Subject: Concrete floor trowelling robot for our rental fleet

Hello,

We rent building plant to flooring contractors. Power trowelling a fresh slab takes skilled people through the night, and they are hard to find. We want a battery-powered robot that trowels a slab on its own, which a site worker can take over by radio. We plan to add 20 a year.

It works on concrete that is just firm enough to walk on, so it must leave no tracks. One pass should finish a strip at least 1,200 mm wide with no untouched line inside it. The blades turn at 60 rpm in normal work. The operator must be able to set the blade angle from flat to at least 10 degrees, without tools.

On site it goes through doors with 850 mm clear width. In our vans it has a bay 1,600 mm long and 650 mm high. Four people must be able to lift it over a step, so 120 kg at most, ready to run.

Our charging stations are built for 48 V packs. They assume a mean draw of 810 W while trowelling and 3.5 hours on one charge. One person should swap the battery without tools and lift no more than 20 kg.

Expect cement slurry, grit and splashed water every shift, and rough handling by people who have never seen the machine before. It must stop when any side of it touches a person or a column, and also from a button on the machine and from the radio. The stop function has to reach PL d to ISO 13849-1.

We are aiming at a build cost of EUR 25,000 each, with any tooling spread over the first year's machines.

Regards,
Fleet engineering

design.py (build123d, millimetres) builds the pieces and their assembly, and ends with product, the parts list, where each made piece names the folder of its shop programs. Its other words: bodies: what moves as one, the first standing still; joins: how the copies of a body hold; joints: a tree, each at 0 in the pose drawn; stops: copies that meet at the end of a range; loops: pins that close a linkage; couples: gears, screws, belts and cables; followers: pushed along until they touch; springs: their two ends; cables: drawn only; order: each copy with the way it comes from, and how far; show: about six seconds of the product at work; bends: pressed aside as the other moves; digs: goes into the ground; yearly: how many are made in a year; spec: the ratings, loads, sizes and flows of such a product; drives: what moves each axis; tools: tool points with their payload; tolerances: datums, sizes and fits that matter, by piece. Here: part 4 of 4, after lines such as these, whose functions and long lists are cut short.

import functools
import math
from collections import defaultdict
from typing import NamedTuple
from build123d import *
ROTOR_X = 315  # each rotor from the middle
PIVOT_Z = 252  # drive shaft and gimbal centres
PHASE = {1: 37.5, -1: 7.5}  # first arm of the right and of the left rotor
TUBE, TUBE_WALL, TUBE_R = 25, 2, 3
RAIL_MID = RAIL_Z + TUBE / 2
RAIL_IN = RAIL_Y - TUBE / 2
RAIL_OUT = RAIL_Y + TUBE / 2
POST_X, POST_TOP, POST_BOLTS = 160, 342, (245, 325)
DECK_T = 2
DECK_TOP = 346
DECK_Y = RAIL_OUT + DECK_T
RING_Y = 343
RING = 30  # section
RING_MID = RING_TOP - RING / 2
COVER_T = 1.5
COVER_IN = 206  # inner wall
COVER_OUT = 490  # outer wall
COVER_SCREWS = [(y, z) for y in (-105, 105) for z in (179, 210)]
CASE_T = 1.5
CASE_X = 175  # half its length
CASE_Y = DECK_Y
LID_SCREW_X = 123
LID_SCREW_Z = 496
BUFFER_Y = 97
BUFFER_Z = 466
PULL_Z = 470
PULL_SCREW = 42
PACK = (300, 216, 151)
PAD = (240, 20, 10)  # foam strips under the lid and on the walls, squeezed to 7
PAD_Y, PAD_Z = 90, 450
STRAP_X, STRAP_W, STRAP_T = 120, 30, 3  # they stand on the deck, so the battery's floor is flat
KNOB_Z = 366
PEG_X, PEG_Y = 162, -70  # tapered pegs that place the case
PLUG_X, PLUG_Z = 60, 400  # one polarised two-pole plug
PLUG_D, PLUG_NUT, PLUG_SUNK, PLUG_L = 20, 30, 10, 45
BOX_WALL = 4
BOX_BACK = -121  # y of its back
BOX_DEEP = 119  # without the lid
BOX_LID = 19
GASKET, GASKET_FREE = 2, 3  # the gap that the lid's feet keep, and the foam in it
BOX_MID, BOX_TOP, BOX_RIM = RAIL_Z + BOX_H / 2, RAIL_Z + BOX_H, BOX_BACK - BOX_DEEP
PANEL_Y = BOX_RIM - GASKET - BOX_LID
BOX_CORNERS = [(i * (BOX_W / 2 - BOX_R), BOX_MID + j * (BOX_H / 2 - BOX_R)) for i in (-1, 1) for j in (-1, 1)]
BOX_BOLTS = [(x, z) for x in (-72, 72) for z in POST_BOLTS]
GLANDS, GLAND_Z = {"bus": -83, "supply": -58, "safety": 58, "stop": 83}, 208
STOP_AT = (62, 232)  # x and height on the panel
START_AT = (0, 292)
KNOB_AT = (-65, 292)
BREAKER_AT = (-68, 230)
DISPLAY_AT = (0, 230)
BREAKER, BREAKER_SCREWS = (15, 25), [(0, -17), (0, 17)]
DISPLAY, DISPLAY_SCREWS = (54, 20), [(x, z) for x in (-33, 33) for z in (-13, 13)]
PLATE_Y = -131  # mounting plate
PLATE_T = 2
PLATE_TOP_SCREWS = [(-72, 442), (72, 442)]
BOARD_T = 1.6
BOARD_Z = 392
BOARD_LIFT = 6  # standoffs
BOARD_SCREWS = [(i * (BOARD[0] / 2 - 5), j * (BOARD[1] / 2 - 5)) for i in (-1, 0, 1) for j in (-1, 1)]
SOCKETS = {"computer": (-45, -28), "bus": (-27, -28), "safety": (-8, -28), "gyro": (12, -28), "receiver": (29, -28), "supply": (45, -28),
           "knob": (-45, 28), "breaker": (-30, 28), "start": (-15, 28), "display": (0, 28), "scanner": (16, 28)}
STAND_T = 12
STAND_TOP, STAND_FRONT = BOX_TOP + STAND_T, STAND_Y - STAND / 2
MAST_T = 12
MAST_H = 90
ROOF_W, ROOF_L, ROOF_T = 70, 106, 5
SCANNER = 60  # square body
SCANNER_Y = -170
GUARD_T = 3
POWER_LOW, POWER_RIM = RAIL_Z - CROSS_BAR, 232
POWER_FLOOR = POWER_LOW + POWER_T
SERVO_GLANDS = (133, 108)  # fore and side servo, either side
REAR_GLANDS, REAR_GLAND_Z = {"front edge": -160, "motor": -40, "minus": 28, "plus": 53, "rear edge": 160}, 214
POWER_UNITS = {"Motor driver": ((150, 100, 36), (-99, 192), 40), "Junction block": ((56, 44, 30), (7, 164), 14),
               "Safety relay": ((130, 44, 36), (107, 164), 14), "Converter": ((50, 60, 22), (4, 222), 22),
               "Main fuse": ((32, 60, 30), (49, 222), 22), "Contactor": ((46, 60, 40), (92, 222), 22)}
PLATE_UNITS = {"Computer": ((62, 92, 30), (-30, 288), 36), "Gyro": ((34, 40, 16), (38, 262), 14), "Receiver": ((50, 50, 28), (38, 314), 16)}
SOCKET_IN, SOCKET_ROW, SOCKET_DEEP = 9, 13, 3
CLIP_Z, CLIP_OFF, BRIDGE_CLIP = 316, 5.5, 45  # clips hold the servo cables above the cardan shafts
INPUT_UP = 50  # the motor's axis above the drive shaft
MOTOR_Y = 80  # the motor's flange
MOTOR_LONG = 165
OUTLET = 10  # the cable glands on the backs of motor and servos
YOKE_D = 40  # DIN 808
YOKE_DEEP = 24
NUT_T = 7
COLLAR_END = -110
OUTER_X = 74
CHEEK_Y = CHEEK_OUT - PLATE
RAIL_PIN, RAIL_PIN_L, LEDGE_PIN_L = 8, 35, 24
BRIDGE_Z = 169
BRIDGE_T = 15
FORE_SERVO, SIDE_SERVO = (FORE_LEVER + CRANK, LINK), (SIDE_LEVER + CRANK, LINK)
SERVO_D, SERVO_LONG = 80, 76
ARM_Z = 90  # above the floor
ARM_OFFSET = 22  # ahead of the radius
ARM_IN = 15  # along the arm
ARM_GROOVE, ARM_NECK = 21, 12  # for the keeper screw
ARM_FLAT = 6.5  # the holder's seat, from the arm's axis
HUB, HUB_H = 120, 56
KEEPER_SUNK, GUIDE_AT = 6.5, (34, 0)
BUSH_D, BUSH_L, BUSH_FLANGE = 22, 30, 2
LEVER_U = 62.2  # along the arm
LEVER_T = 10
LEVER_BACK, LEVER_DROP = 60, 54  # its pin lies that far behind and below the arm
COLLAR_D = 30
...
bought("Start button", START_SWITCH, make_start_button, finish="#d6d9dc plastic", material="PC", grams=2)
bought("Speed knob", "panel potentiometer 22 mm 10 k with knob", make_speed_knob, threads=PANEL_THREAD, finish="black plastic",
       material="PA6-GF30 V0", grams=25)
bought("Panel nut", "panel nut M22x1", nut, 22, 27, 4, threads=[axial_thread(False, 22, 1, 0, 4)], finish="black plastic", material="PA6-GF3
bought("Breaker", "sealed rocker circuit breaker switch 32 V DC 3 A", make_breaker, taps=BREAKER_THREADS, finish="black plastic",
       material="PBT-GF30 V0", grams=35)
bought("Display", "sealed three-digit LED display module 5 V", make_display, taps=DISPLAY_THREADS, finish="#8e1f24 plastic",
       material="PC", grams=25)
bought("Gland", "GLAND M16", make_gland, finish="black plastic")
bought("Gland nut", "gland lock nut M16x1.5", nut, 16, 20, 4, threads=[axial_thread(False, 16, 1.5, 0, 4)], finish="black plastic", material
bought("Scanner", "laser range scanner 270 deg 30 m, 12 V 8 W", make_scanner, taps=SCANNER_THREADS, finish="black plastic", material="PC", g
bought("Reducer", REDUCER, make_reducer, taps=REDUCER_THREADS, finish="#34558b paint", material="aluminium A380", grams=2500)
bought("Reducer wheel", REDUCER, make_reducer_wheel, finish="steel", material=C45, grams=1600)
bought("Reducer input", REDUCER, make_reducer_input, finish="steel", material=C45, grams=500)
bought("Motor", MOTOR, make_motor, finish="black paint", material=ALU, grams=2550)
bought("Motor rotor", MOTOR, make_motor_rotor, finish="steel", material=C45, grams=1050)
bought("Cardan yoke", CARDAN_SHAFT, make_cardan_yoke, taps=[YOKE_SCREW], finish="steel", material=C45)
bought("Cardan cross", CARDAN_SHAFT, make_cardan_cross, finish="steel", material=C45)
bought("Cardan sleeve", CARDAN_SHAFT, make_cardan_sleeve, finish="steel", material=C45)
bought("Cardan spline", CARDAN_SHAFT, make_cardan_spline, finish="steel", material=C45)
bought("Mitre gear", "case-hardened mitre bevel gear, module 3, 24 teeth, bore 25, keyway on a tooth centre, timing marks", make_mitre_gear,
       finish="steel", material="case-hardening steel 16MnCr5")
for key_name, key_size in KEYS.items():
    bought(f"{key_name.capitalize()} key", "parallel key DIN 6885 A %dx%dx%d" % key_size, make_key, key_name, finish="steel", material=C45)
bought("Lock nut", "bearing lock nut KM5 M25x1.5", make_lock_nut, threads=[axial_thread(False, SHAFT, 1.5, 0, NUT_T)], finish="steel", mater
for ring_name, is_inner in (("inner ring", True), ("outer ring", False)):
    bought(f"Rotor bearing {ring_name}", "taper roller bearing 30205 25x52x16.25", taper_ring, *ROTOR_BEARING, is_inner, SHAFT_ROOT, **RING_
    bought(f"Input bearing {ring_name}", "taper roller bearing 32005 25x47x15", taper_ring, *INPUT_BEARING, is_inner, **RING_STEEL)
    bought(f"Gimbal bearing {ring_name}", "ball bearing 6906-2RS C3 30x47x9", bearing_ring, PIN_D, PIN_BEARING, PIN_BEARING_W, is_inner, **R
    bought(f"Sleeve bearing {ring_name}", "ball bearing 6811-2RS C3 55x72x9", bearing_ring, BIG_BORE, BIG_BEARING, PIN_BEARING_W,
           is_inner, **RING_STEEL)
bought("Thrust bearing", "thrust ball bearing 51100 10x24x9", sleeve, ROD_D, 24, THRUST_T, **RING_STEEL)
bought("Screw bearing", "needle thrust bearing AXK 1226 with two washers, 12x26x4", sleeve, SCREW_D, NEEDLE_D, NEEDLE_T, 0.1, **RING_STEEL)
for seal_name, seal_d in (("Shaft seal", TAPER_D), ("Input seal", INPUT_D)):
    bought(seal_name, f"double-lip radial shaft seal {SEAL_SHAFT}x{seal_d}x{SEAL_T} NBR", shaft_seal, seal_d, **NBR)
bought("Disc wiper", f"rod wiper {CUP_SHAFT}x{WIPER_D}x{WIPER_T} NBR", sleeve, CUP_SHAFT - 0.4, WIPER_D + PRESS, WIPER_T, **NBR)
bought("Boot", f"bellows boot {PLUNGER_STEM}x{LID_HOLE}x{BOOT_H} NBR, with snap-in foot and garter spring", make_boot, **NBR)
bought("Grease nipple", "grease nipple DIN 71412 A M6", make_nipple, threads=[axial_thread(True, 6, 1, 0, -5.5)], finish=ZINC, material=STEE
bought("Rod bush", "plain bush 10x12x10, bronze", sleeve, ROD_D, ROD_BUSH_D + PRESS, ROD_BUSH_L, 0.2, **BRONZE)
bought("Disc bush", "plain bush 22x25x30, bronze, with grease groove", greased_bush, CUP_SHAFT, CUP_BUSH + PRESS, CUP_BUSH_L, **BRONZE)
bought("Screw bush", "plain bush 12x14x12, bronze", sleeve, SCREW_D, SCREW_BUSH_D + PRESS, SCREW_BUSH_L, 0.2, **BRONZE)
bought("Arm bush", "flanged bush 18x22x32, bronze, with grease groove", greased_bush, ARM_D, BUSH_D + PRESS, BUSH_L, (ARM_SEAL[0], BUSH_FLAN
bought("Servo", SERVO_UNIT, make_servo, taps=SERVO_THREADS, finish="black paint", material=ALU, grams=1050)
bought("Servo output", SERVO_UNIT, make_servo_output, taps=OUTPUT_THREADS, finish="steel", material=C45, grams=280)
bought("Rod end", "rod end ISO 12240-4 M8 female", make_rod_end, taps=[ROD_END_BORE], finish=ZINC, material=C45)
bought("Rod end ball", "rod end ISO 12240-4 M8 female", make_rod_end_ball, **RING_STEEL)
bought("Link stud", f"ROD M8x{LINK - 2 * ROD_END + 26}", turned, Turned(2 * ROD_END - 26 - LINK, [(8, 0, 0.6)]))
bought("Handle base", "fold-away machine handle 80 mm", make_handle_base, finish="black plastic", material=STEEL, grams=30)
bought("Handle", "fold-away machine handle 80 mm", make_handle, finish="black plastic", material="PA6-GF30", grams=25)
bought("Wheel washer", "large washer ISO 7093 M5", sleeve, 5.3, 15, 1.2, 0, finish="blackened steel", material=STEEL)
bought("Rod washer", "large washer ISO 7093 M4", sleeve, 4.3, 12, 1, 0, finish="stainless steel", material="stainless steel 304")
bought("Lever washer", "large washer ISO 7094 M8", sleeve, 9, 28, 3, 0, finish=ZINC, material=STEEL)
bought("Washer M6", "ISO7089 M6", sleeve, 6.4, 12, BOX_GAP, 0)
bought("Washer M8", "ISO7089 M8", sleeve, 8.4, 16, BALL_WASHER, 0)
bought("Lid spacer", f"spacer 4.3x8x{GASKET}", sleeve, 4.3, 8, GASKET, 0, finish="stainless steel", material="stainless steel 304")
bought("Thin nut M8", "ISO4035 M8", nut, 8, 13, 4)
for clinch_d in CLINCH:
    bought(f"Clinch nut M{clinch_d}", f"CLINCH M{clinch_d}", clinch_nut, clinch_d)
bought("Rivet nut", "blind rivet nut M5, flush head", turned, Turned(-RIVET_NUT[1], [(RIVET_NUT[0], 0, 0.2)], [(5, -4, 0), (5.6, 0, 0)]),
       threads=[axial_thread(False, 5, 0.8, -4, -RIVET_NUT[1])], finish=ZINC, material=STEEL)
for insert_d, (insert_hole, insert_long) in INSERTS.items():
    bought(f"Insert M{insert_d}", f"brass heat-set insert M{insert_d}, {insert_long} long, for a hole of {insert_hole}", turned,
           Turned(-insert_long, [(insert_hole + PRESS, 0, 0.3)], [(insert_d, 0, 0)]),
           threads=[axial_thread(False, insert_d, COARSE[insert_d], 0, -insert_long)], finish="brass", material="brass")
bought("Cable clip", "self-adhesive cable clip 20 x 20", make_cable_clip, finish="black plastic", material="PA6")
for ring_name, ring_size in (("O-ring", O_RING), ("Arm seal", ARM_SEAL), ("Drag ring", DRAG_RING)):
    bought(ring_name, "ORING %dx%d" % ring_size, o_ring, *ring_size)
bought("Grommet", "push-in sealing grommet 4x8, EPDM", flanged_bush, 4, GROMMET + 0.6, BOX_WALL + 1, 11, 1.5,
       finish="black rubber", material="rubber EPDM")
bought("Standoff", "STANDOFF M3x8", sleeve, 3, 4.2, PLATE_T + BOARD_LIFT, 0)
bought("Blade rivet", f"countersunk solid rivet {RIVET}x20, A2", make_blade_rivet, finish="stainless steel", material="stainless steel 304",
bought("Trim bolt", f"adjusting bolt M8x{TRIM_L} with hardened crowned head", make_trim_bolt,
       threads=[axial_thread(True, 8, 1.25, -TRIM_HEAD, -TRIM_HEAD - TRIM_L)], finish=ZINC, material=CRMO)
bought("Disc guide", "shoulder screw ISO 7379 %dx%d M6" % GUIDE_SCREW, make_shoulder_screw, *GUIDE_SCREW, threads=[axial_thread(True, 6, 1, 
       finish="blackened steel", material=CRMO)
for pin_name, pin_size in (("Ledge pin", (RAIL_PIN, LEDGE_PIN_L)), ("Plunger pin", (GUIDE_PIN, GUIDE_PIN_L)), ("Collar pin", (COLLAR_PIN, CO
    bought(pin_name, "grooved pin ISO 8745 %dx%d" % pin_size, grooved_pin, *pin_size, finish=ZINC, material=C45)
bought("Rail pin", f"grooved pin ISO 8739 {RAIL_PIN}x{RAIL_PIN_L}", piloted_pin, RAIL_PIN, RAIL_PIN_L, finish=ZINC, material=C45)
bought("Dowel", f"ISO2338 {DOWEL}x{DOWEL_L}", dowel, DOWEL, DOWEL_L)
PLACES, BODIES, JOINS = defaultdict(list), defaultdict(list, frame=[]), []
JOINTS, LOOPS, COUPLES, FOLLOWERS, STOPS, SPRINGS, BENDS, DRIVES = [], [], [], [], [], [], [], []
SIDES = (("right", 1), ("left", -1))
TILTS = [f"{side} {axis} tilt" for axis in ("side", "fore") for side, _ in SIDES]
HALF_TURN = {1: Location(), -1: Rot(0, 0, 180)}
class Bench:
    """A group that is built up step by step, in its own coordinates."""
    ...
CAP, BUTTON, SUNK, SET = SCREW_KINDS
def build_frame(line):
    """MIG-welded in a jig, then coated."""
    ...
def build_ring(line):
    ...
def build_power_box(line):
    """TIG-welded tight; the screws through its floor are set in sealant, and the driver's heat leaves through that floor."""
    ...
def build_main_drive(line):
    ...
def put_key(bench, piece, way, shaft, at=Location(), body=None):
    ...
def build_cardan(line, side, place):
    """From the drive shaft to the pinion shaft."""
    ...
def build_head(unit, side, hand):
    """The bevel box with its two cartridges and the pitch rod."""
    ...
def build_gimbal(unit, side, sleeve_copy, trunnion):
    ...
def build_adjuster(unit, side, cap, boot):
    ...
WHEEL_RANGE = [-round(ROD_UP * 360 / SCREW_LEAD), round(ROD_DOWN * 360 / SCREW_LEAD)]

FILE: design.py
def build_blade(line, hub, side, hand, k, disc):
    body, ahead = f"{side} blade {k + 1}", (0, hand, 0)
    arm = Bench(body, hub.place * Rot(0, 0, 90 * k) * Pos(0, hand * ARM_OFFSET, 0) * Rot(hand * PITCH, 0, 0), body)
    along = frame_at((0, 0, 0), RIGHT, ahead)
    shaft = arm.put("Blade arm", along)
    arm.put("Blade holder", Pos(HOLDER_U, 0, 0) * HALF_TURN[hand], ahead, 30)
    arm.screws(BUTTON, 6, 20, [(HOLDER_U + u, hand * (ARM_FLAT + HOLDER_T), 0) for u in HOLDER_SCREWS], ahead, finish=ZINC)
    lever, behind = Bench(f"{body} lever", arm.place, body), -hand * LEVER_BACK
    collar = lever.put("Arm collar", along)
    crank = lever.put("Pitch lever", frame_at((LEVER_U, 0, 0), RIGHT, (0, behind, -LEVER_DROP)), LEFT, 15, join=(collar, "weld"))
    lever.put("Lever pin", frame_at((LEVER_OUT, behind, -LEVER_DROP), LEFT, UP), LEFT, 15, join=(crank, "press"))
    lever.set_on("Thin nut M8", [(TRIM_U, behind, LEVER_PIN_FLAT - LEVER_DROP)], UP)
    bolt = lever.put("Trim bolt", Pos(TRIM_U, behind, TRIM_TOP), UP, 25)
    arm.group(lever, LEFT, 100)
    pin = arm.put("Collar pin", frame_at((COLLAR_PIN_U, hand * COLLAR_D / 2, 0), (0, -hand, 0)), ahead, 35, join=(collar, "press"))
    JOINS.append([pin, shaft, "press"])
    trowel = Bench(f"{body} trowel", arm.place, body)
    bar = trowel.put("Mounting bar", Pos(0, hand * BAR_V, BAR_Z + BAR_H / 2))
    trowel.put("Right blade" if hand > 0 else "Left blade", Pos(0, 0, -BLADE_DROP), DOWN, 20)
    trowel.put("Blade rivet", [Pos(u, hand * BAR_V, -BLADE_DROP) for u in RIVET_U], DOWN, 25, join=(bar, "stake"))
    arm.group(trowel, DOWN, 20)
    arm.screws(CAP, 8, 16, [(u, hand * BAR_V, FOOT_Z + HOLDER_T) for u in BAR_SCREWS], UP)
    line.group(arm, arm.way(RIGHT), HUB / 2 + BUSH_FLANGE - ARM_IN + 1)
    line.screws(CAP, 6, 25, [hub.point(*quarter((ARM_GROOVE, hand * (HUB / 2 - KEEPER_SUNK), 0), k))], hub.way(quarter(ahead, k)), hub.body,
                KEEPER_SUNK + LEVER_T + 1)  # its tip stands in the arm's groove
    arm.joint(body, "hinge", f"{side} rotor", body, (NIPPLE_U, 0, 0), (hand, 0, 0), range=[-round(PITCH + 0.5, 1), round(PITCH_MAX - PITCH + 0.5, 1)])
    # no spring: the floor under the trailing edge lifts the bolt against the disc
    FOLLOWERS.append({"joint": body, "between": [bolt, disc], "toward": -1})


def build_rotor(line, side, hand, shaft):
    rotor, axis = f"{side} rotor", Pos(hand * ROTOR_X, 0, PIVOT_Z) * Rot(0, 0, PHASE[hand])
    line.put("Slinger", axis * Pos(0, 0, HUB_TOP), DOWN, 170, rotor)
    put_key(line, "Hub key", ROTOR_SHAFT_KEYS[1], shaft, axis, rotor)
    bench = Bench(rotor, axis * Pos(0, 0, ARM_Z - PIVOT_Z), rotor)
    hub = bench.put("Right hub" if hand > 0 else "Left hub", Location())
    for k in range(4):
        bench.set_on("Arm bush", [quarter((HUB / 2, hand * ARM_OFFSET, 0), k)], quarter(RIGHT, k), 40, join=(hub, "press"))
        bench.set_on("Arm seal", [quarter(((HUB / 2 + LEVER_U) / 2, hand * ARM_OFFSET, 0), k)], quarter(RIGHT, k))
    bench.set_on("Grease nipple", [quarter((NIPPLE_U, hand * ARM_OFFSET, HUB_H / 2), k) for k in range(4)], UP)
    line.group(bench, DOWN, 160)
    line.put("Lock nut", axis * Pos(0, 0, HUB_NUT - NUT_T), DOWN, 60, rotor)  # it clamps the hub and the slinger to the shaft's shoulder
    cup = Bench(f"{side} pitch disc", axis * Pos(0, 0, DISC_TOP), f"{side} pitch rod")
    disc = cup.put("Pitch disc", Location())
    cup.put("Disc bush", Pos(0, 0, CUP_BUSH_Z + CUP_BUSH_L), UP, 40, join=(disc, "press"))
    cup.put("Disc wiper", Pos(0, 0, CUP_NECK_H - WIPER_T), UP, 15, join=(disc, "press"))
    cup.set_on("Grease nipple", [CUP_NIPPLE], LEFT)
    line.group(cup, DOWN, 50)
    line.set_on("Disc guide", [bench.point(*GUIDE_SEAT)], DOWN, 60, rotor)
    line.set_on("Rod washer", [cup.point(0, 0, PITCH_DISC.start)], DOWN, body=cup.body)
    line.screws(BUTTON, 4, 8, [cup.point(0, 0, PITCH_DISC.start - 1)], DOWN, cup.body)
    for k in range(4):
        build_blade(line, bench, side, hand, k, disc)


def build_side(line, side, hand, rails):
    """The unit is set down on its ledge pins, slid onto its cardan yoke and screwed tight; then rails and cheeks are reamed together and pinned."""
    unit = Bench(f"{side} unit", Pos(hand * ROTOR_X, 0, PIVOT_Z) * HALF_TURN[hand])
    build_cardan(line, side, unit.place)
    sleeve_copy, trunnion, shaft, cap, boot = build_head(unit, side, hand)
    cheeks = build_gimbal(unit, side, sleeve_copy, trunnion)
    build_adjuster(unit, side, cap, boot)
    line.group(unit, path=[(hand * (YOKE_DEEP + 3), 0, 0), (0, 0, 450)])
    for s in rails:
        line.screws(CAP, 8, 12, [(x, s * (RAIL_IN + TUBE_WALL), RAIL_MID) for x in CHEEK_SCREWS if x * hand > 0], (0, s, 0), sunk=TUBE)
    for s, rail in rails.items():
        pins = [frame_at((x, s * RAIL_OUT, RAIL_MID), (0, -s, 0)) for x in CHEEK_DOWELS if x * hand > 0]
        pinned = line.put("Rail pin", pins, (0, s, 0), RAIL_PIN_L + 2, join=(rail, "press"))
        JOINS.extend([pin, cheeks[s * hand], "press"] for pin in pinned)
    line.screws(SET, 6, SET_L, [unit.point(COLLAR_END - YOKE_DEEP / 2, 0, SET_TOP)], UP, f"{side} pinion", YOKE_D / 2 - SET_TOP)
    return shaft


def build_deck(line, posts):
    for s in (-1, 1):
        line.put("Cable clip", frame_at((s * POST_X, s * RAIL_IN, CLIP_Z), (0, -s, 0), RIGHT), (0, -s, 0), 15, join=(posts[s, s], "glue"))
    bench = Bench("deck")
    deck = bench.put("Deck", Location())
    bench.put("Battery strap", [Pos(s * STRAP_X, 0, 0) for s in (-1, 1)], BACK, join=(deck, "weld"))
    bench.set_on("Clinch nut M6", [(x, -RAIL_OUT, z) for x, z in BOX_BOLTS], BACK, join=(deck, "press"))
    bench.set_on("Clinch nut M6", [(s * PEG_X, PEG_Y, DECK_TOP - DECK_T) for s in (-1, 1)], DOWN, join=(deck, "press"))
    bench.set_on("Battery peg", [(s * PEG_X, PEG_Y, DECK_TOP) for s in (-1, 1)], UP)
    line.group(bench, UP, 200)
    for s in (-1, 1):
        line.screws(BUTTON, 5, 16, [(i * POST_X, s * DECK_Y, z) for i in (-1, 1) for z in POST_BOLTS], (0, s, 0))


def build_scanner(line):
    stand = Bench("scanner stand", Pos(0, 0, BOX_TOP))
    stand.put("Scanner base", Location())
    stand.put("Scanner", Pos(0, SCANNER_Y, STAND_T), UP)
    guard_y = SCANNER_Y - SCANNER / 2 - GUARD_T
    stand.put("Scanner guard", frame_at((0, guard_y, STAND_T), BACK, UP), FRONT)
    stand.screws(BUTTON, 4, 8, [(x, guard_y, STAND_T + z) for z, x in GUARD_SCREWS], FRONT)
    stand.put("Scanner mast", frame_at((0, STAND_FRONT + MAST_T, STAND_T), FRONT, RIGHT), FRONT)
    stand.screws(SUNK, 4, 20, [(x, y, 0) for x, y in MAST_SCREWS + SCANNER_SCREWS], DOWN)
    stand.put("Scanner roof", Pos(0, 0, STAND_T + MAST_H), UP)
    stand.screws(SUNK, 4, 12, [(x, y, STAND_T + MAST_H + ROOF_T) for x, y in MAST_SCREWS], UP)
    line.group(stand, UP)
    line.screws(CAP, 6, 25, [(x, y, STAND_TOP) for x, y in STAND_BOLTS], UP)


def build_controls(line):
    box = Bench("control box", Plane.XZ.offset(-BOX_BACK).location)
    shell = box.put("Control box", Location())
    box.set_on("Insert M4", [(x, z, BOX_DEEP) for x, z in BOX_CORNERS] + [(x, z, PLATE_LIFT) for x, z in PLATE_TOP_SCREWS], UP, join=(shell, "press"))
    box.set_on("Insert M6", [(x, BOX_TOP, BOX_BACK - y) for x, y in STAND_BOLTS], BACK, join=(shell, "press"))
    box.set_on("Grommet", [(0, BOX_TOP, BOX_BACK - SCANNER_Y)], BACK, join=(shell, "press"))
    box.set_on("O-ring", [(x, z, O_RING_SUNK / 2 - BOX_FEET) for x, z in BOX_BOLTS], DOWN)
    box.set_on("Gland", [(x, GLAND_Z, 0) for x in GLANDS.values()], DOWN)
    box.set_on("Gland nut", [(x, GLAND_Z, BOX_WALL) for x in GLANDS.values()], UP)
    line.group(box, FRONT, 150)
    build_scanner(line)
    rack = Bench("electronics", Plane.XZ.offset(-PLATE_Y).location)
    sheet, corners = rack.put("Mounting plate", Location()), around((0, BOARD_Z), BOARD_SCREWS)
    rack.put("Standoff", [Pos(x, z, 0) for x, z in corners], DOWN, 15, join=(sheet, "press"))
    rack.put("Control board", Pos(0, BOARD_Z, PLATE_T + BOARD_LIFT), UP)
    rack.screws(BUTTON, 3, 8, [(x, z, PLATE_T + BOARD_LIFT + BOARD_T) for x, z in corners], UP)
    for name, (_, at, _) in PLATE_UNITS.items():
        rack.put(name, Pos(*at, PLATE_T), UP)
    rack.screws(BUTTON, 4, 8, [(x, z, 0) for x, z in unit_screws(PLATE_UNITS.values())], DOWN)
    line.group(rack, FRONT, 150)
    line.screws(CAP, 6, 25, [(x, PLATE_Y - PLATE_T, z) for x, z in BOX_BOLTS], FRONT)
    line.screws(BUTTON, 4, 8, [(x, PLATE_Y - PLATE_T, z) for x, z in PLATE_TOP_SCREWS], FRONT)
    line.put("Lid gasket", Plane.XZ.offset((GASKET - GASKET_FREE) / 2 - BOX_RIM).location, FRONT, 20)
    panel = Bench("control panel", Plane.XZ.offset(-PANEL_Y).location)
    panel.put("Control lid", Pos(0, 0, -BOX_LID))
    for at, pieces in ((STOP_AT, ("Stop switch", "Stop button")), (START_AT, ("Start switch", "Start button")), (KNOB_AT, ("Speed knob",))):
        panel.step([panel.copy(piece, Pos(*at)) for piece in pieces], UP)
    panel.set_on("Panel nut", [(*at, -BOX_WALL) for at in (STOP_AT, START_AT, KNOB_AT)], DOWN, 50)
    for piece, at, d, screws in (("Breaker", BREAKER_AT, 3, BREAKER_SCREWS), ("Display", DISPLAY_AT, 2.5, DISPLAY_SCREWS)):
        panel.put(piece, Pos(*at), DOWN, 30)
        panel.screws(BUTTON, d, 8, [(x, z, 0) for x, z in around(at, screws)], UP)
    line.group(panel, FRONT, 60)
    line.screws(CAP, 4, 20, [(x, BOX_RIM - GASKET - LID_SEAT, z) for x, z in BOX_CORNERS], FRONT)


def build_cover(line, side, hand):
    """TIG-welded at the corners, ground and painted."""
    place, wheel = Pos(hand * ROTOR_X, 0, 0) * HALF_TURN[hand], f"{side} pitch wheel"
    cover = Bench(f"{side} cover", place)
    hood = cover.put("Hood", Location())
    cover.put("Outer wall", Plane.YZ.offset(COVER_OUT - COVER_T - ROTOR_X).location, RIGHT, join=(hood, "weld"))
    cover.put("Inner wall", Plane.YZ.offset(COVER_IN - ROTOR_X).location, LEFT, join=(hood, "weld"))
    line.group(cover, UP, 320)
    line.screws(BUTTON, 6, 8, [(hand * COVER_OUT, y, z) for y, z in COVER_SCREWS], (hand, 0, 0))
    top = Bench(f"{side} handwheel", place * Pos(0, 0, PIVOT_Z), wheel)
    drag = line.put("Drag ring", top.place * Pos(0, 0, BRIDGE_TOP + DRAG_GAP / 2), UP, 40)
    handwheel = top.put("Handwheel", Location())
    pivot = (HANDLE_PIVOT, 0, WHEEL_TOP + HANDLE_Z)
    base, handle = top.step([top.copy("Handle base", Pos(0, 0, WHEEL_TOP)), top.copy("Handle", Pos(*pivot), f"{side} handle")], UP, 20)
    top.screws(SUNK, 4, 8, [(x, y, WHEEL_TOP + HANDLE_FOOT) for x, y in HANDLE_SCREWS], UP)
    line.group(top, UP, 40)
    line.put("Wheel washer", top.place * Pos(0, 0, WHEEL_FLOOR), UP, 10, wheel)
    line.screws(BUTTON, 5, 10, [top.point(0, 0, WHEEL_FLOOR + 1.2)], UP, wheel, finish="blackened steel")
    top.joint(wheel, "hinge", "frame", wheel, (0, 0, BRIDGE_Z + BRIDGE_T / 2), UP, range=WHEEL_RANGE, after={f"{side} handle": 90},
              holds_by=[drag, handwheel])
    # the bought handle has a detent of its own, upright and folded
    top.joint(f"{side} handle", "hinge", wheel, f"{side} handle", pivot, FRONT, range=[0, 90], holds_by="hand")
    STOPS.append({"joint": f"{side} handle", "at": 0, "between": [handle, base]})


def build_battery(line):
    bench = Bench("battery")
    case = bench.put("Battery case", Location())
    for s in (1, -1):
        bench.put("Battery end", HALF_TURN[s] * Plane.YZ.offset(CASE_IN).location, (s, 0, 0), join=(case, "weld"))
    bench.set_on("Clinch nut M6", [(s * STRAP_X, CASE_Y - CASE_T, KNOB_Z) for s in (-1, 1)], FRONT, join=(case, "press"))
    for s in (1, -1):
        bench.set_on("Clinch nut M4", [(i * LID_SCREW_X, s * (CASE_Y - CASE_T), LID_SCREW_Z) for i in (-1, 1)], (0, -s, 0), join=(case, "press"))
        bench.put("Flush pull", HALF_TURN[s] * Plane.YZ.offset(CASE_X).location * Pos(0, PULL_Z), (s, 0, 0), 30)
        bench.screws(BUTTON, 4, 6, [(s * CASE_IN, j * PULL_SCREW, PULL_Z) for j in (-1, 1)], (-s, 0, 0))
        bench.set_on("Pack buffer", [(s * CASE_IN, j * BUFFER_Y, BUFFER_Z) for j in (-1, 1)], (-s, 0, 0))
        bench.screws(BUTTON, 5, 8, [(s * CASE_X, j * BUFFER_Y, BUFFER_Z) for j in (-1, 1)], (s, 0, 0))
    for s in (1, -1):
        bench.put("Pack pad", frame_at((0, s * (CASE_Y - CASE_T), PAD_Z), (0, -s, 0), RIGHT), (0, -s, 0), 30, join=(case, "glue"))
    bench.put("Battery pack", Pos(0, 0, CASE_FLOOR), UP, 180)
    lid = Bench("battery lid")
    sheet = lid.put("Battery lid", Location())
    lid.put("Pack pad", [Pos(0, s * PAD_Y, CASE_RIM - PAD[2]) for s in (-1, 1)], DOWN, 30, join=(sheet, "glue"))
    bench.group(lid, UP, 30)
    for s in (1, -1):
        bench.screws(BUTTON, 4, 6, [(i * LID_SCREW_X, s * LID_Y, LID_SCREW_Z) for i in (-1, 1)], (0, s, 0))
    line.group(bench, UP, 280)
    line.set_on("Star knob", [(s * STRAP_X, CASE_Y + STRAP_T, KNOB_Z) for s in (-1, 1)], BACK)
    line.step([line.copy(piece, Pos(0, 0, CASE_FLOOR) * frame_at(PLUG_AT, BACK, UP)) for piece in ("Battery plug", "Plug nut")], BACK, 40)


LINE = Bench("robot")
POSTS, RAILS = build_frame(LINE)
build_ring(LINE)
build_main_drive(LINE)
build_deck(LINE, POSTS)
build_power_box(LINE)
ROTOR_SHAFTS = [build_side(LINE, *side, RAILS) for side in SIDES]
for (side_name, side_hand), rotor_shaft in zip(SIDES, ROTOR_SHAFTS):
    build_rotor(LINE, side_name, side_hand, rotor_shaft)
build_controls(LINE)
for side_name, side_hand in SIDES:
    build_cover(LINE, side_name, side_hand)
build_battery(LINE)

# ---------------------------------------------------------------- cables
# Rails
#   48 V battery: pack and BMS, polarised plug, 50 A fuse; 6 mm2 leads. It feeds the contactors, and the converter through a 5 A fuse.
#   48 V drives: behind two contactors in series; motor driver 26 A (36 A peak), four servos 2.5 A (4 A peak) with a 5 A fuse each.
#     The junction block is the return of both.
#   12 V logic: converter, 5 A, through the 3 A panel breaker; computer 0.7 A, scanner 0.7 A, safety relay 0.25 A, two coils 0.7 A, control board.
#   5 V: regulator on the control board, 0.5 A; controller, gyro, receiver, display, speed knob.
# Loads and inputs
#   motor and its Hall sensors: motor driver, one hybrid cable; the driver takes its speed over CAN.
#     The floor stops the rotors: no brake, no fan.
#   tilt servos with their drivers and absolute encoders: one 48 V and CAN cable each, from the junction block.
#   safety relay: each contact edge and the stop button's two NC contacts reach it by a cable of their own; the radio's two stop contacts and
#     the start button, which resets it, by plain tracks of the board and the safety cable. No program takes part.
#   contactors: their coils are fed through the relay's two contacts, and their mirror contacts report back to it. Either cuts every drive;
#     the logic stays on, and the heads rest on their blades, within their stops. The board's MOSFET can only drop the coils as well.
#   scanner: through the board to the computer.
#   No two sockets of the control board share series and pin count; the CAN pair has a TVS array at both of its sockets.
CABLES = []
RED, DARK, PALE = "#b3261e rubber", "black rubber", "grey rubber"


def cable(d, finish, *corners, end_on="frame"):
    """A cable through these corners, each rounded to over three diameters."""
    points = [Vector(p) for p in corners]
    ways = [(b - a).normalized() for a, b in zip(points, points[1:])]
    stations = [(points[0], ways[0])]
    for corner, come, go in zip(points[1:], ways, ways[1:]):
        cut = 3.3 * d * math.tan(math.radians(come.get_angle(go) / 2))
        stations += [(corner - come * cut, come), (corner + go * cut, go)]
    rounded = lambda v: [round(c, 3) for c in v]
    CABLES.append({"d": d, "finish": finish, "through": [["frame", rounded(p), rounded(w)] for p, w in stations]
                   + [[end_on, rounded(points[-1]), rounded(ways[-1])]]})


def socket(unit, x, height, row=0):
    """A socket of a unit in the power box, and the point above it where its cable turns."""
    (_, l, h), (_, y), _ = POWER_UNITS[unit]
    at = (x, y - l / 2 + SOCKET_IN + SOCKET_ROW * row)
    return [(*at, POWER_FLOOR + h - SOCKET_DEEP), (*at, height)]


def jumper(d, finish, height, start, end):
    cable(d, finish, *socket(*start[:2], height, *start[2:]), *socket(*end[:2], height, *end[2:])[::-1])


def from_board(name, depth, x, z, end_y):
    """From a socket of the control board out to that depth in the box, across, and on to end_y."""
    u, v = SOCKETS[name]
    return [(u, PLATE_Y - PLATE_T - BOARD_LIFT - BOARD_T, BOARD_Z + v), (u, depth, BOARD_Z + v), (x, depth, z), (x, end_y, z)]


def from_gland(name):
    """From the control board out through a gland, and straight back through the power box's."""
    return from_board(name, -190, GLANDS[name], GLAND_Z, 0)[:3]


def from_rear(name, unit):
    """From a unit's socket toward a gland in the back of the power box."""
    return socket(unit, REAR_GLANDS[name], REAR_GLAND_Z)


BEHIND = RING_Y - 32  # where the cables turn behind the power box


def lay_power():
    for name, finish, unit, across in (("plus", RED, "Main fuse", 4), ("minus", DARK, "Junction block", -4)):
        x, plug = REAR_GLANDS[name], PACK[1] / 2 + PLUG_L
        cable(5.5, finish, *from_rear(name, unit), (x, BEHIND, REAR_GLAND_Z), (x, BEHIND, PLUG_Z - 110), (PLUG_X + across, plug + 30, PLUG_Z),
              (PLUG_X + across, plug, PLUG_Z))
    x, motor = REAR_GLANDS["motor"], PIVOT_Z + INPUT_UP
    cable(8, DARK, *from_rear("motor", "Motor driver"), (x, BEHIND + 6, REAR_GLAND_Z), (0, BEHIND + 6, motor), (0, MOTOR_Y + MOTOR_LONG + OUTLET, motor))
    jumper(5.5, RED, 224, ("Main fuse", 40), ("Contactor", 77))
    jumper(5.5, RED, 210, ("Contactor", 106), ("Contactor", 144))
    jumper(5.5, RED, 230, ("Contactor", 153), ("Junction block", 20))
    jumper(5.5, RED, 229, ("Junction block", 12), ("Motor driver", -100))
    jumper(5.5, DARK, 222, ("Junction block", 4), ("Motor driver", -70))
    jumper(4, PALE, 216, ("Junction block", -4), ("Motor driver", -50))
    jumper(3, RED, 200, ("Main fuse", 59.5), ("Converter", 20))
    jumper(3, DARK, 214, ("Converter", 0), ("Junction block", -14))


def lay_servos(side, hand):
    """Through the notch of the cover's inner wall; the fore servo's last span bends with the gimbal."""
    at = lambda x, y, z: (hand * (ROTOR_X + x), hand * y, PIVOT_Z + z)
    (y, z), (u, v), back = FORE_SERVO, SIDE_SERVO, SERVO_LONG + OUTLET
    post, bridge, low, high = RAIL_IN - CLIP_OFF, BRIDGE_Z - CLIP_OFF, CLIP_Z - 4 - PIVOT_Z, CLIP_Z + 4 - PIVOT_Z

    def to_clip(k, height):
        x, start = hand * SERVO_GLANDS[k], socket("Junction block", POWER_UNITS["Junction block"][1][0] + 14 * hand, GLAND_Z - 7, 2 - k)
        across = [(x, -post, PIVOT_Z + height)] * (hand < 0)
        return [*start, (x, start[0][1], GLAND_Z), (x, post, GLAND_Z), (x, post, PIVOT_Z + height), *across]

    cable(6, DARK, *to_clip(0, low), at(-98, post, low), at(-45, y, z), at(OUTER_X - back, y, z), end_on=f"{side} gimbal")
    cable(6, DARK, *to_clip(1, high), at(-70, post, high), at(-70, BRIDGE_CLIP, bridge), at(u, BRIDGE_CLIP, bridge), at(u, BRIDGE_CLIP, v),
          at(u, back - CHEEK_Y, v))


def lay_controls():
    ring, stay, relay = RING_Y + RING / 2 - 4, POWER_LOW + 1.5, "Safety relay"
    x, start = REAR_GLANDS["front edge"], socket(relay, 150, REAR_GLAND_Z + 10)
    cable(4, DARK, *start, (150, 236, REAR_GLAND_Z + 10), (x, 236, REAR_GLAND_Z), (x, BEHIND, REAR_GLAND_Z), (-EDGE_LEAD_X, BEHIND, REAR_GLAND_Z),
          (-EDGE_LEAD_X, BEHIND, stay), (-EDGE_LEAD_X, -BEHIND, stay), (-EDGE_LEAD_X, -BEHIND, RING_MID), (-EDGE_LEAD_X, -ring, RING_MID))
    cable(4, DARK, *from_rear("rear edge", relay), (REAR_GLANDS["rear edge"], BEHIND, REAR_GLAND_Z), (EDGE_LEAD_X, BEHIND, REAR_GLAND_Z),
          (EDGE_LEAD_X, BEHIND, RING_MID), (EDGE_LEAD_X, ring, RING_MID))
    jumper(4, PALE, 217, (relay, 96), ("Contactor", 90))
    jumper(4, PALE, 217, (relay, 120), ("Contactor", 128))
    for name, unit in (("bus", "Motor driver"), ("safety", relay)):
        cable(5, PALE, *from_gland(name), *socket(unit, GLANDS[name], GLAND_Z)[::-1])
    end = socket("Converter", -12, GLAND_Z)
    cable(5, DARK, *from_gland("supply"), (GLANDS["supply"], end[0][1], GLAND_Z), *end[::-1])
    cable(5, DARK, (STOP_AT[0], PANEL_Y + 42, STOP_AT[1]), (STOP_AT[0], -200, STOP_AT[1]), (GLANDS["stop"], -170, GLAND_Z),
          *socket(relay, GLANDS["stop"], GLAND_Z)[::-1])
    for name, across in (("Computer", 0), ("Gyro", -8), ("Receiver", 0)):
        (_, l, h), (x, z), _ = PLATE_UNITS[name]
        cable(4, PALE, *from_board(name.lower(), -176, x + across, z - l / 2 + SOCKET_IN, PLATE_Y - PLATE_T - h + SOCKET_DEEP))
    for name, (x, z), behind in (("knob", KNOB_AT, 30), ("breaker", BREAKER_AT, 42), ("start", START_AT, 30),
                                 ("display", around(DISPLAY_AT, [(20, 0)])[0], 20)):
        cable(4, DARK, *from_board(name, -203, x, z, PANEL_Y + behind))
    cable(4, DARK, *from_board("scanner", SCANNER_Y, 0, BOX_TOP - 22, SCANNER_Y)[:3], (0, SCANNER_Y, STAND_TOP))


lay_power()
for side_name, side_hand in SIDES:
    lay_servos(side_name, side_hand)
lay_controls()

STEERING = [(-4, -4, 0, 0), (0, 0, 4, 4), (-4, 4, 0, 0), (0, 0, 0, 0)]  # back first, sideways, turning, on the spot
PASSES = [{"drive": 360 * (n + 1), **dict(zip(TILTS, tilts))} for n, tilts in enumerate(STEERING)]
HANDLES_UP, MORE_PITCH = ({f"{side} {joint}": angle for side, _ in SIDES} for joint, angle in (("handle", 90), ("pitch wheel", 360)))


def trailing_edge(side):
    return [round(v, 1) for v in (PLACES[f"{side.capitalize()} blade"][0] * Pos(BAR_SCREWS[1], dict(SIDES)[side] * BLADE_TRAIL)).position]


BAR_END = [round(v, 1) for v in (PLACES["Mounting bar"][0] * Pos(BAR_U[1], 0, 0)).position]

def copies(piece):
    shape = MAKERS[piece]()
    return [place * shape for place in PLACES[piece]]


if __name__ == "__main__":
    assembly = Compound(children=[
        *copies("Base plate"),  # Base plate
        *copies("Rail"),  # Rail
        *copies("Cross tube"),  # Cross tube
        *copies("Post"),  # Post
        *copies("End plate"),  # End plate
        *copies("Rivet nut"),  # Rivet nut
        *copies("Cross stay"),  # Cross stay
        *copies("End stay"),  # End stay
        *copies("Cap screw M6x16"),  # Cap screw M6x16
        *copies("Ring half"),  # Ring half
        *copies("Slot nut"),  # Slot nut
        *copies("Lead bush"),  # Lead bush
        *copies("Contact edge"),  # Contact edge
        *copies("Ring connector"),  # Ring connector
        *copies("Button screw M6x45"),  # Button screw M6x45
        *copies("Button screw M6x25"),  # Button screw M6x25
        *copies("Set screw M6x8"),  # Set screw M6x8
        *copies("Reducer"),  # Reducer
        *copies("Reducer wheel"),  # Reducer wheel
        *copies("Reducer input"),  # Reducer input
        *copies("Motor"),  # Motor
        *copies("Motor rotor"),  # Motor rotor
        *copies("Cap screw M6x20"),  # Cap screw M6x20
        *copies("Drive shaft"),  # Drive shaft
        *copies("Wheel key"),  # Wheel key
        *copies("Cap screw M8x16"),  # Cap screw M8x16
        *copies("Cable clip"),  # Cable clip
        *copies("Deck"),  # Deck
        *copies("Battery strap"),  # Battery strap
        *copies("Clinch nut M6"),  # Clinch nut M6
        *copies("Battery peg"),  # Battery peg
        *copies("Button screw M5x16"),  # Button screw M5x16
        *copies("Power tray"),  # Power tray
        *copies("Power end"),  # Power end
        *copies("Clinch nut M5"),  # Clinch nut M5
        *copies("Power rim"),  # Power rim
        *copies("Gland"),  # Gland
        *copies("Gland nut"),  # Gland nut
        *copies("Motor driver"),  # Motor driver
        *copies("Junction block"),  # Junction block
        *copies("Safety relay"),  # Safety relay
        *copies("Converter"),  # Converter
        *copies("Main fuse"),  # Main fuse
        *copies("Contactor"),  # Contactor
        *copies("Button screw M4x8"),  # Button screw M4x8
        *copies("Power gasket"),  # Power gasket
        *copies("Lid spacer"),  # Lid spacer
        *copies("Power lid"),  # Power lid
        *copies("Cap screw M5x20"),  # Cap screw M5x20
        *copies("Cardan yoke"),  # Cardan yoke
        *copies("Cardan cross"),  # Cardan cross
        *copies("Cardan sleeve"),  # Cardan sleeve
        *copies("Cardan spline"),  # Cardan spline
        *copies("Bevel box"),  # Bevel box
        *copies("Rotor tube"),  # Rotor tube
        *copies("Rotor bearing inner ring"),  # Rotor bearing inner ring
        *copies("Rotor bearing outer ring"),  # Rotor bearing outer ring
        *copies("Cone spacer"),  # Cone spacer
        *copies("Shaft seal"),  # Shaft seal
        *copies("Rotor shaft"),  # Rotor shaft
        *copies("Rod bush"),  # Rod bush
        *copies("Gear shim"),  # Gear shim
        *copies("Gear key"),  # Gear key
        *copies("Mitre gear"),  # Mitre gear
        *copies("Lock nut"),  # Lock nut
        *copies("Input sleeve"),  # Input sleeve
        *copies("Input bearing inner ring"),  # Input bearing inner ring
        *copies("Input bearing outer ring"),  # Input bearing outer ring
        *copies("Input spacer"),  # Input spacer
        *copies("Input seal"),  # Input seal
        *copies("Pinion shaft"),  # Pinion shaft
        *copies("Dowel"),  # Dowel
        *copies("Trunnion"),  # Trunnion
        *copies("Return spring"),  # Return spring
        *copies("Pitch rod"),  # Pitch rod
        *copies("Rod head"),  # Rod head
        *copies("Thrust bearing"),  # Thrust bearing
        *copies("Thrust cap"),  # Thrust cap
        *copies("Box gasket"),  # Box gasket
        *copies("Washer M6"),  # Washer M6
        *copies("Box lid"),  # Box lid
        *copies("Boot"),  # Boot
        *copies("Button screw M6x16"),  # Button screw M6x16
        *copies("Inner plate"),  # Inner plate
        *copies("Sleeve bearing inner ring"),  # Sleeve bearing inner ring
        *copies("Sleeve bearing outer ring"),  # Sleeve bearing outer ring
        *copies("Outer plate"),  # Outer plate
        *copies("Gimbal bearing inner ring"),  # Gimbal bearing inner ring
        *copies("Gimbal bearing outer ring"),  # Gimbal bearing outer ring
        *copies("Fore lever"),  # Fore lever
        *copies("Lever washer"),  # Lever washer
        *copies("Button screw M8x16"),  # Button screw M8x16
        *copies("Side plate"),  # Side plate
        *copies("Gimbal pin"),  # Gimbal pin
        *copies("Cap screw M6x25"),  # Cap screw M6x25
        *copies("Cheek"),  # Cheek
        *copies("Ledge pin"),  # Ledge pin
        *copies("Cheek shim"),  # Cheek shim
        *copies("Lever plate"),  # Lever plate
        *copies("Servo cheek"),  # Servo cheek
        *copies("Servo"),  # Servo
        *copies("Servo output"),  # Servo output
        *copies("Crank"),  # Crank
        *copies("Sunk screw M5x20"),  # Sunk screw M5x20
        *copies("Link stud"),  # Link stud
        *copies("Thin nut M8"),  # Thin nut M8
        *copies("Rod end"),  # Rod end
        *copies("Rod end ball"),  # Rod end ball
        *copies("Washer M8"),  # Washer M8
        *copies("Button screw M8x25"),  # Button screw M8x25
        *copies("Link spacer"),  # Link spacer
        *copies("Button screw M8x50"),  # Button screw M8x50
        *copies("Stop plate"),  # Stop plate
        *copies("Bridge"),  # Bridge
        *copies("Screw bush"),  # Screw bush
        *copies("Screw bearing"),  # Screw bearing
        *copies("Pitch screw"),  # Pitch screw
        *copies("Plunger"),  # Plunger
        *copies("Plunger guide"),  # Plunger guide
        *copies("Cap screw M4x20"),  # Cap screw M4x20
        *copies("Plunger pin"),  # Plunger pin
        *copies("Cap screw M6x30"),  # Cap screw M6x30
        *copies("Rail pin"),  # Rail pin
        *copies("Cap screw M8x12"),  # Cap screw M8x12
        *copies("Slinger"),  # Slinger
        *copies("Hub key"),  # Hub key
        *copies("Right hub"),  # Right hub
        *copies("Arm bush"),  # Arm bush
        *copies("Arm seal"),  # Arm seal
        *copies("Grease nipple"),  # Grease nipple
        *copies("Pitch disc"),  # Pitch disc
        *copies("Disc bush"),  # Disc bush
        *copies("Disc wiper"),  # Disc wiper
        *copies("Disc guide"),  # Disc guide
        *copies("Rod washer"),  # Rod washer
        *copies("Blade arm"),  # Blade arm
        *copies("Blade holder"),  # Blade holder
        *copies("Button screw M6x20"),  # Button screw M6x20
        *copies("Arm collar"),  # Arm collar
        *copies("Pitch lever"),  # Pitch lever
        *copies("Lever pin"),  # Lever pin
        *copies("Trim bolt"),  # Trim bolt
        *copies("Collar pin"),  # Collar pin
        *copies("Mounting bar"),  # Mounting bar
        *copies("Right blade"),  # Right blade
        *copies("Blade rivet"),  # Blade rivet
        *copies("Left hub"),  # Left hub
        *copies("Left blade"),  # Left blade
        *copies("Control box"),  # Control box
        *copies("Insert M4"),  # Insert M4
        *copies("Insert M6"),  # Insert M6
        *copies("Grommet"),  # Grommet
        *copies("O-ring"),  # O-ring
        *copies("Scanner base"),  # Scanner base
        *copies("Scanner"),  # Scanner
        *copies("Scanner guard"),  # Scanner guard
        *copies("Scanner mast"),  # Scanner mast
        *copies("Sunk screw M4x20"),  # Sunk screw M4x20
        *copies("Scanner roof"),  # Scanner roof
        *copies("Sunk screw M4x12"),  # Sunk screw M4x12
        *copies("Mounting plate"),  # Mounting plate
        *copies("Standoff"),  # Standoff
        *copies("Control board"),  # Control board
        *copies("Button screw M3x8"),  # Button screw M3x8
        *copies("Computer"),  # Computer
        *copies("Gyro"),  # Gyro
        *copies("Receiver"),  # Receiver
        *copies("Lid gasket"),  # Lid gasket
        *copies("Control lid"),  # Control lid
        *copies("Stop switch"),  # Stop switch
        *copies("Stop button"),  # Stop button
        *copies("Start switch"),  # Start switch
        *copies("Start button"),  # Start button
        *copies("Speed knob"),  # Speed knob
        *copies("Panel nut"),  # Panel nut
        *copies("Breaker"),  # Breaker
        *copies("Display"),  # Display
        *copies("Button screw M2.5x8"),  # Button screw M2.5x8
        *copies("Hood"),  # Hood
        *copies("Outer wall"),  # Outer wall
        *copies("Inner wall"),  # Inner wall
        *copies("Button screw M6x8"),  # Button screw M6x8
        *copies("Drag ring"),  # Drag ring
        *copies("Handwheel"),  # Handwheel
        *copies("Handle base"),  # Handle base
        *copies("Handle"),  # Handle
        *copies("Sunk screw M4x8"),  # Sunk screw M4x8
        *copies("Wheel washer"),  # Wheel washer
        *copies("Button screw M5x10"),  # Button screw M5x10
        *copies("Battery case"),  # Battery case
        *copies("Battery end"),  # Battery end
        *copies("Clinch nut M4"),  # Clinch nut M4
        *copies("Flush pull"),  # Flush pull
        *copies("Button screw M4x6"),  # Button screw M4x6
        *copies("Pack buffer"),  # Pack buffer
        *copies("Button screw M5x8"),  # Button screw M5x8
        *copies("Pack pad"),  # Pack pad
        *copies("Battery pack"),  # Battery pack
        *copies("Battery lid"),  # Battery lid
        *copies("Star knob"),  # Star knob
        *copies("Battery plug"),  # Battery plug
        *copies("Plug nut"),  # Plug nut
    ])

product = {
    "name": "Concrete floor trowelling robot",
    "yearly": 20,
    "pieces": PIECES,
    "bodies": dict(BODIES),
    "joins": JOINS,
    "joints": JOINTS,
    "stops": STOPS,
    "loops": LOOPS,
    "couples": COUPLES,
    "followers": FOLLOWERS,
    "springs": SPRINGS,
    "bends": BENDS,
    "drives": DRIVES,
    "cables": CABLES,
    # their pin holes are drilled and reamed through both pieces, once these are screwed tight
    "tolerances": {"together": [["Rail", "Cheek"], ["Rail", "Servo cheek"], ["Bevel box", "Trunnion"]]},
    # it carries only its own weight
    "tools": [{"on": f"{side.capitalize()} blade-1", "at": trailing_edge(side), "payload_kg": 0} for side, _ in SIDES],
    "order": LINE.steps,
    "show": [*({"move": move, "seconds": 1.25, "steady": True} for move in PASSES),
             {"move": {**PASSES[-1], **HANDLES_UP}, "seconds": 0.4}, {"move": {**PASSES[-1], **MORE_PITCH}, "seconds": 0.9}],
    "digs": [f"{name}-{k + 1}" for name in ("Right blade", "Left blade") for k in range(4)],
    "spec": {"size": [1410, 766, 575], "grams": 90000, "volts": 48, "watts": 810, "run_hours": 3.5,
             # three times its share of the weight, while it steers; at full tilt the whole rotor stands on the end of one bar
             "loads": [{"on": "Right blade-1", "newtons": 340, "way": UP, "at": trailing_edge("right")},
                       {"on": "Mounting bar-1", "newtons": 500, "way": UP, "at": BAR_END}],
             "work": [{"drive": "right pitch wheel", "by": "hand", "out": "right plunger", "travel": round(ROD_UP + ROD_DOWN, 1), "newtons": 1900}]},
}
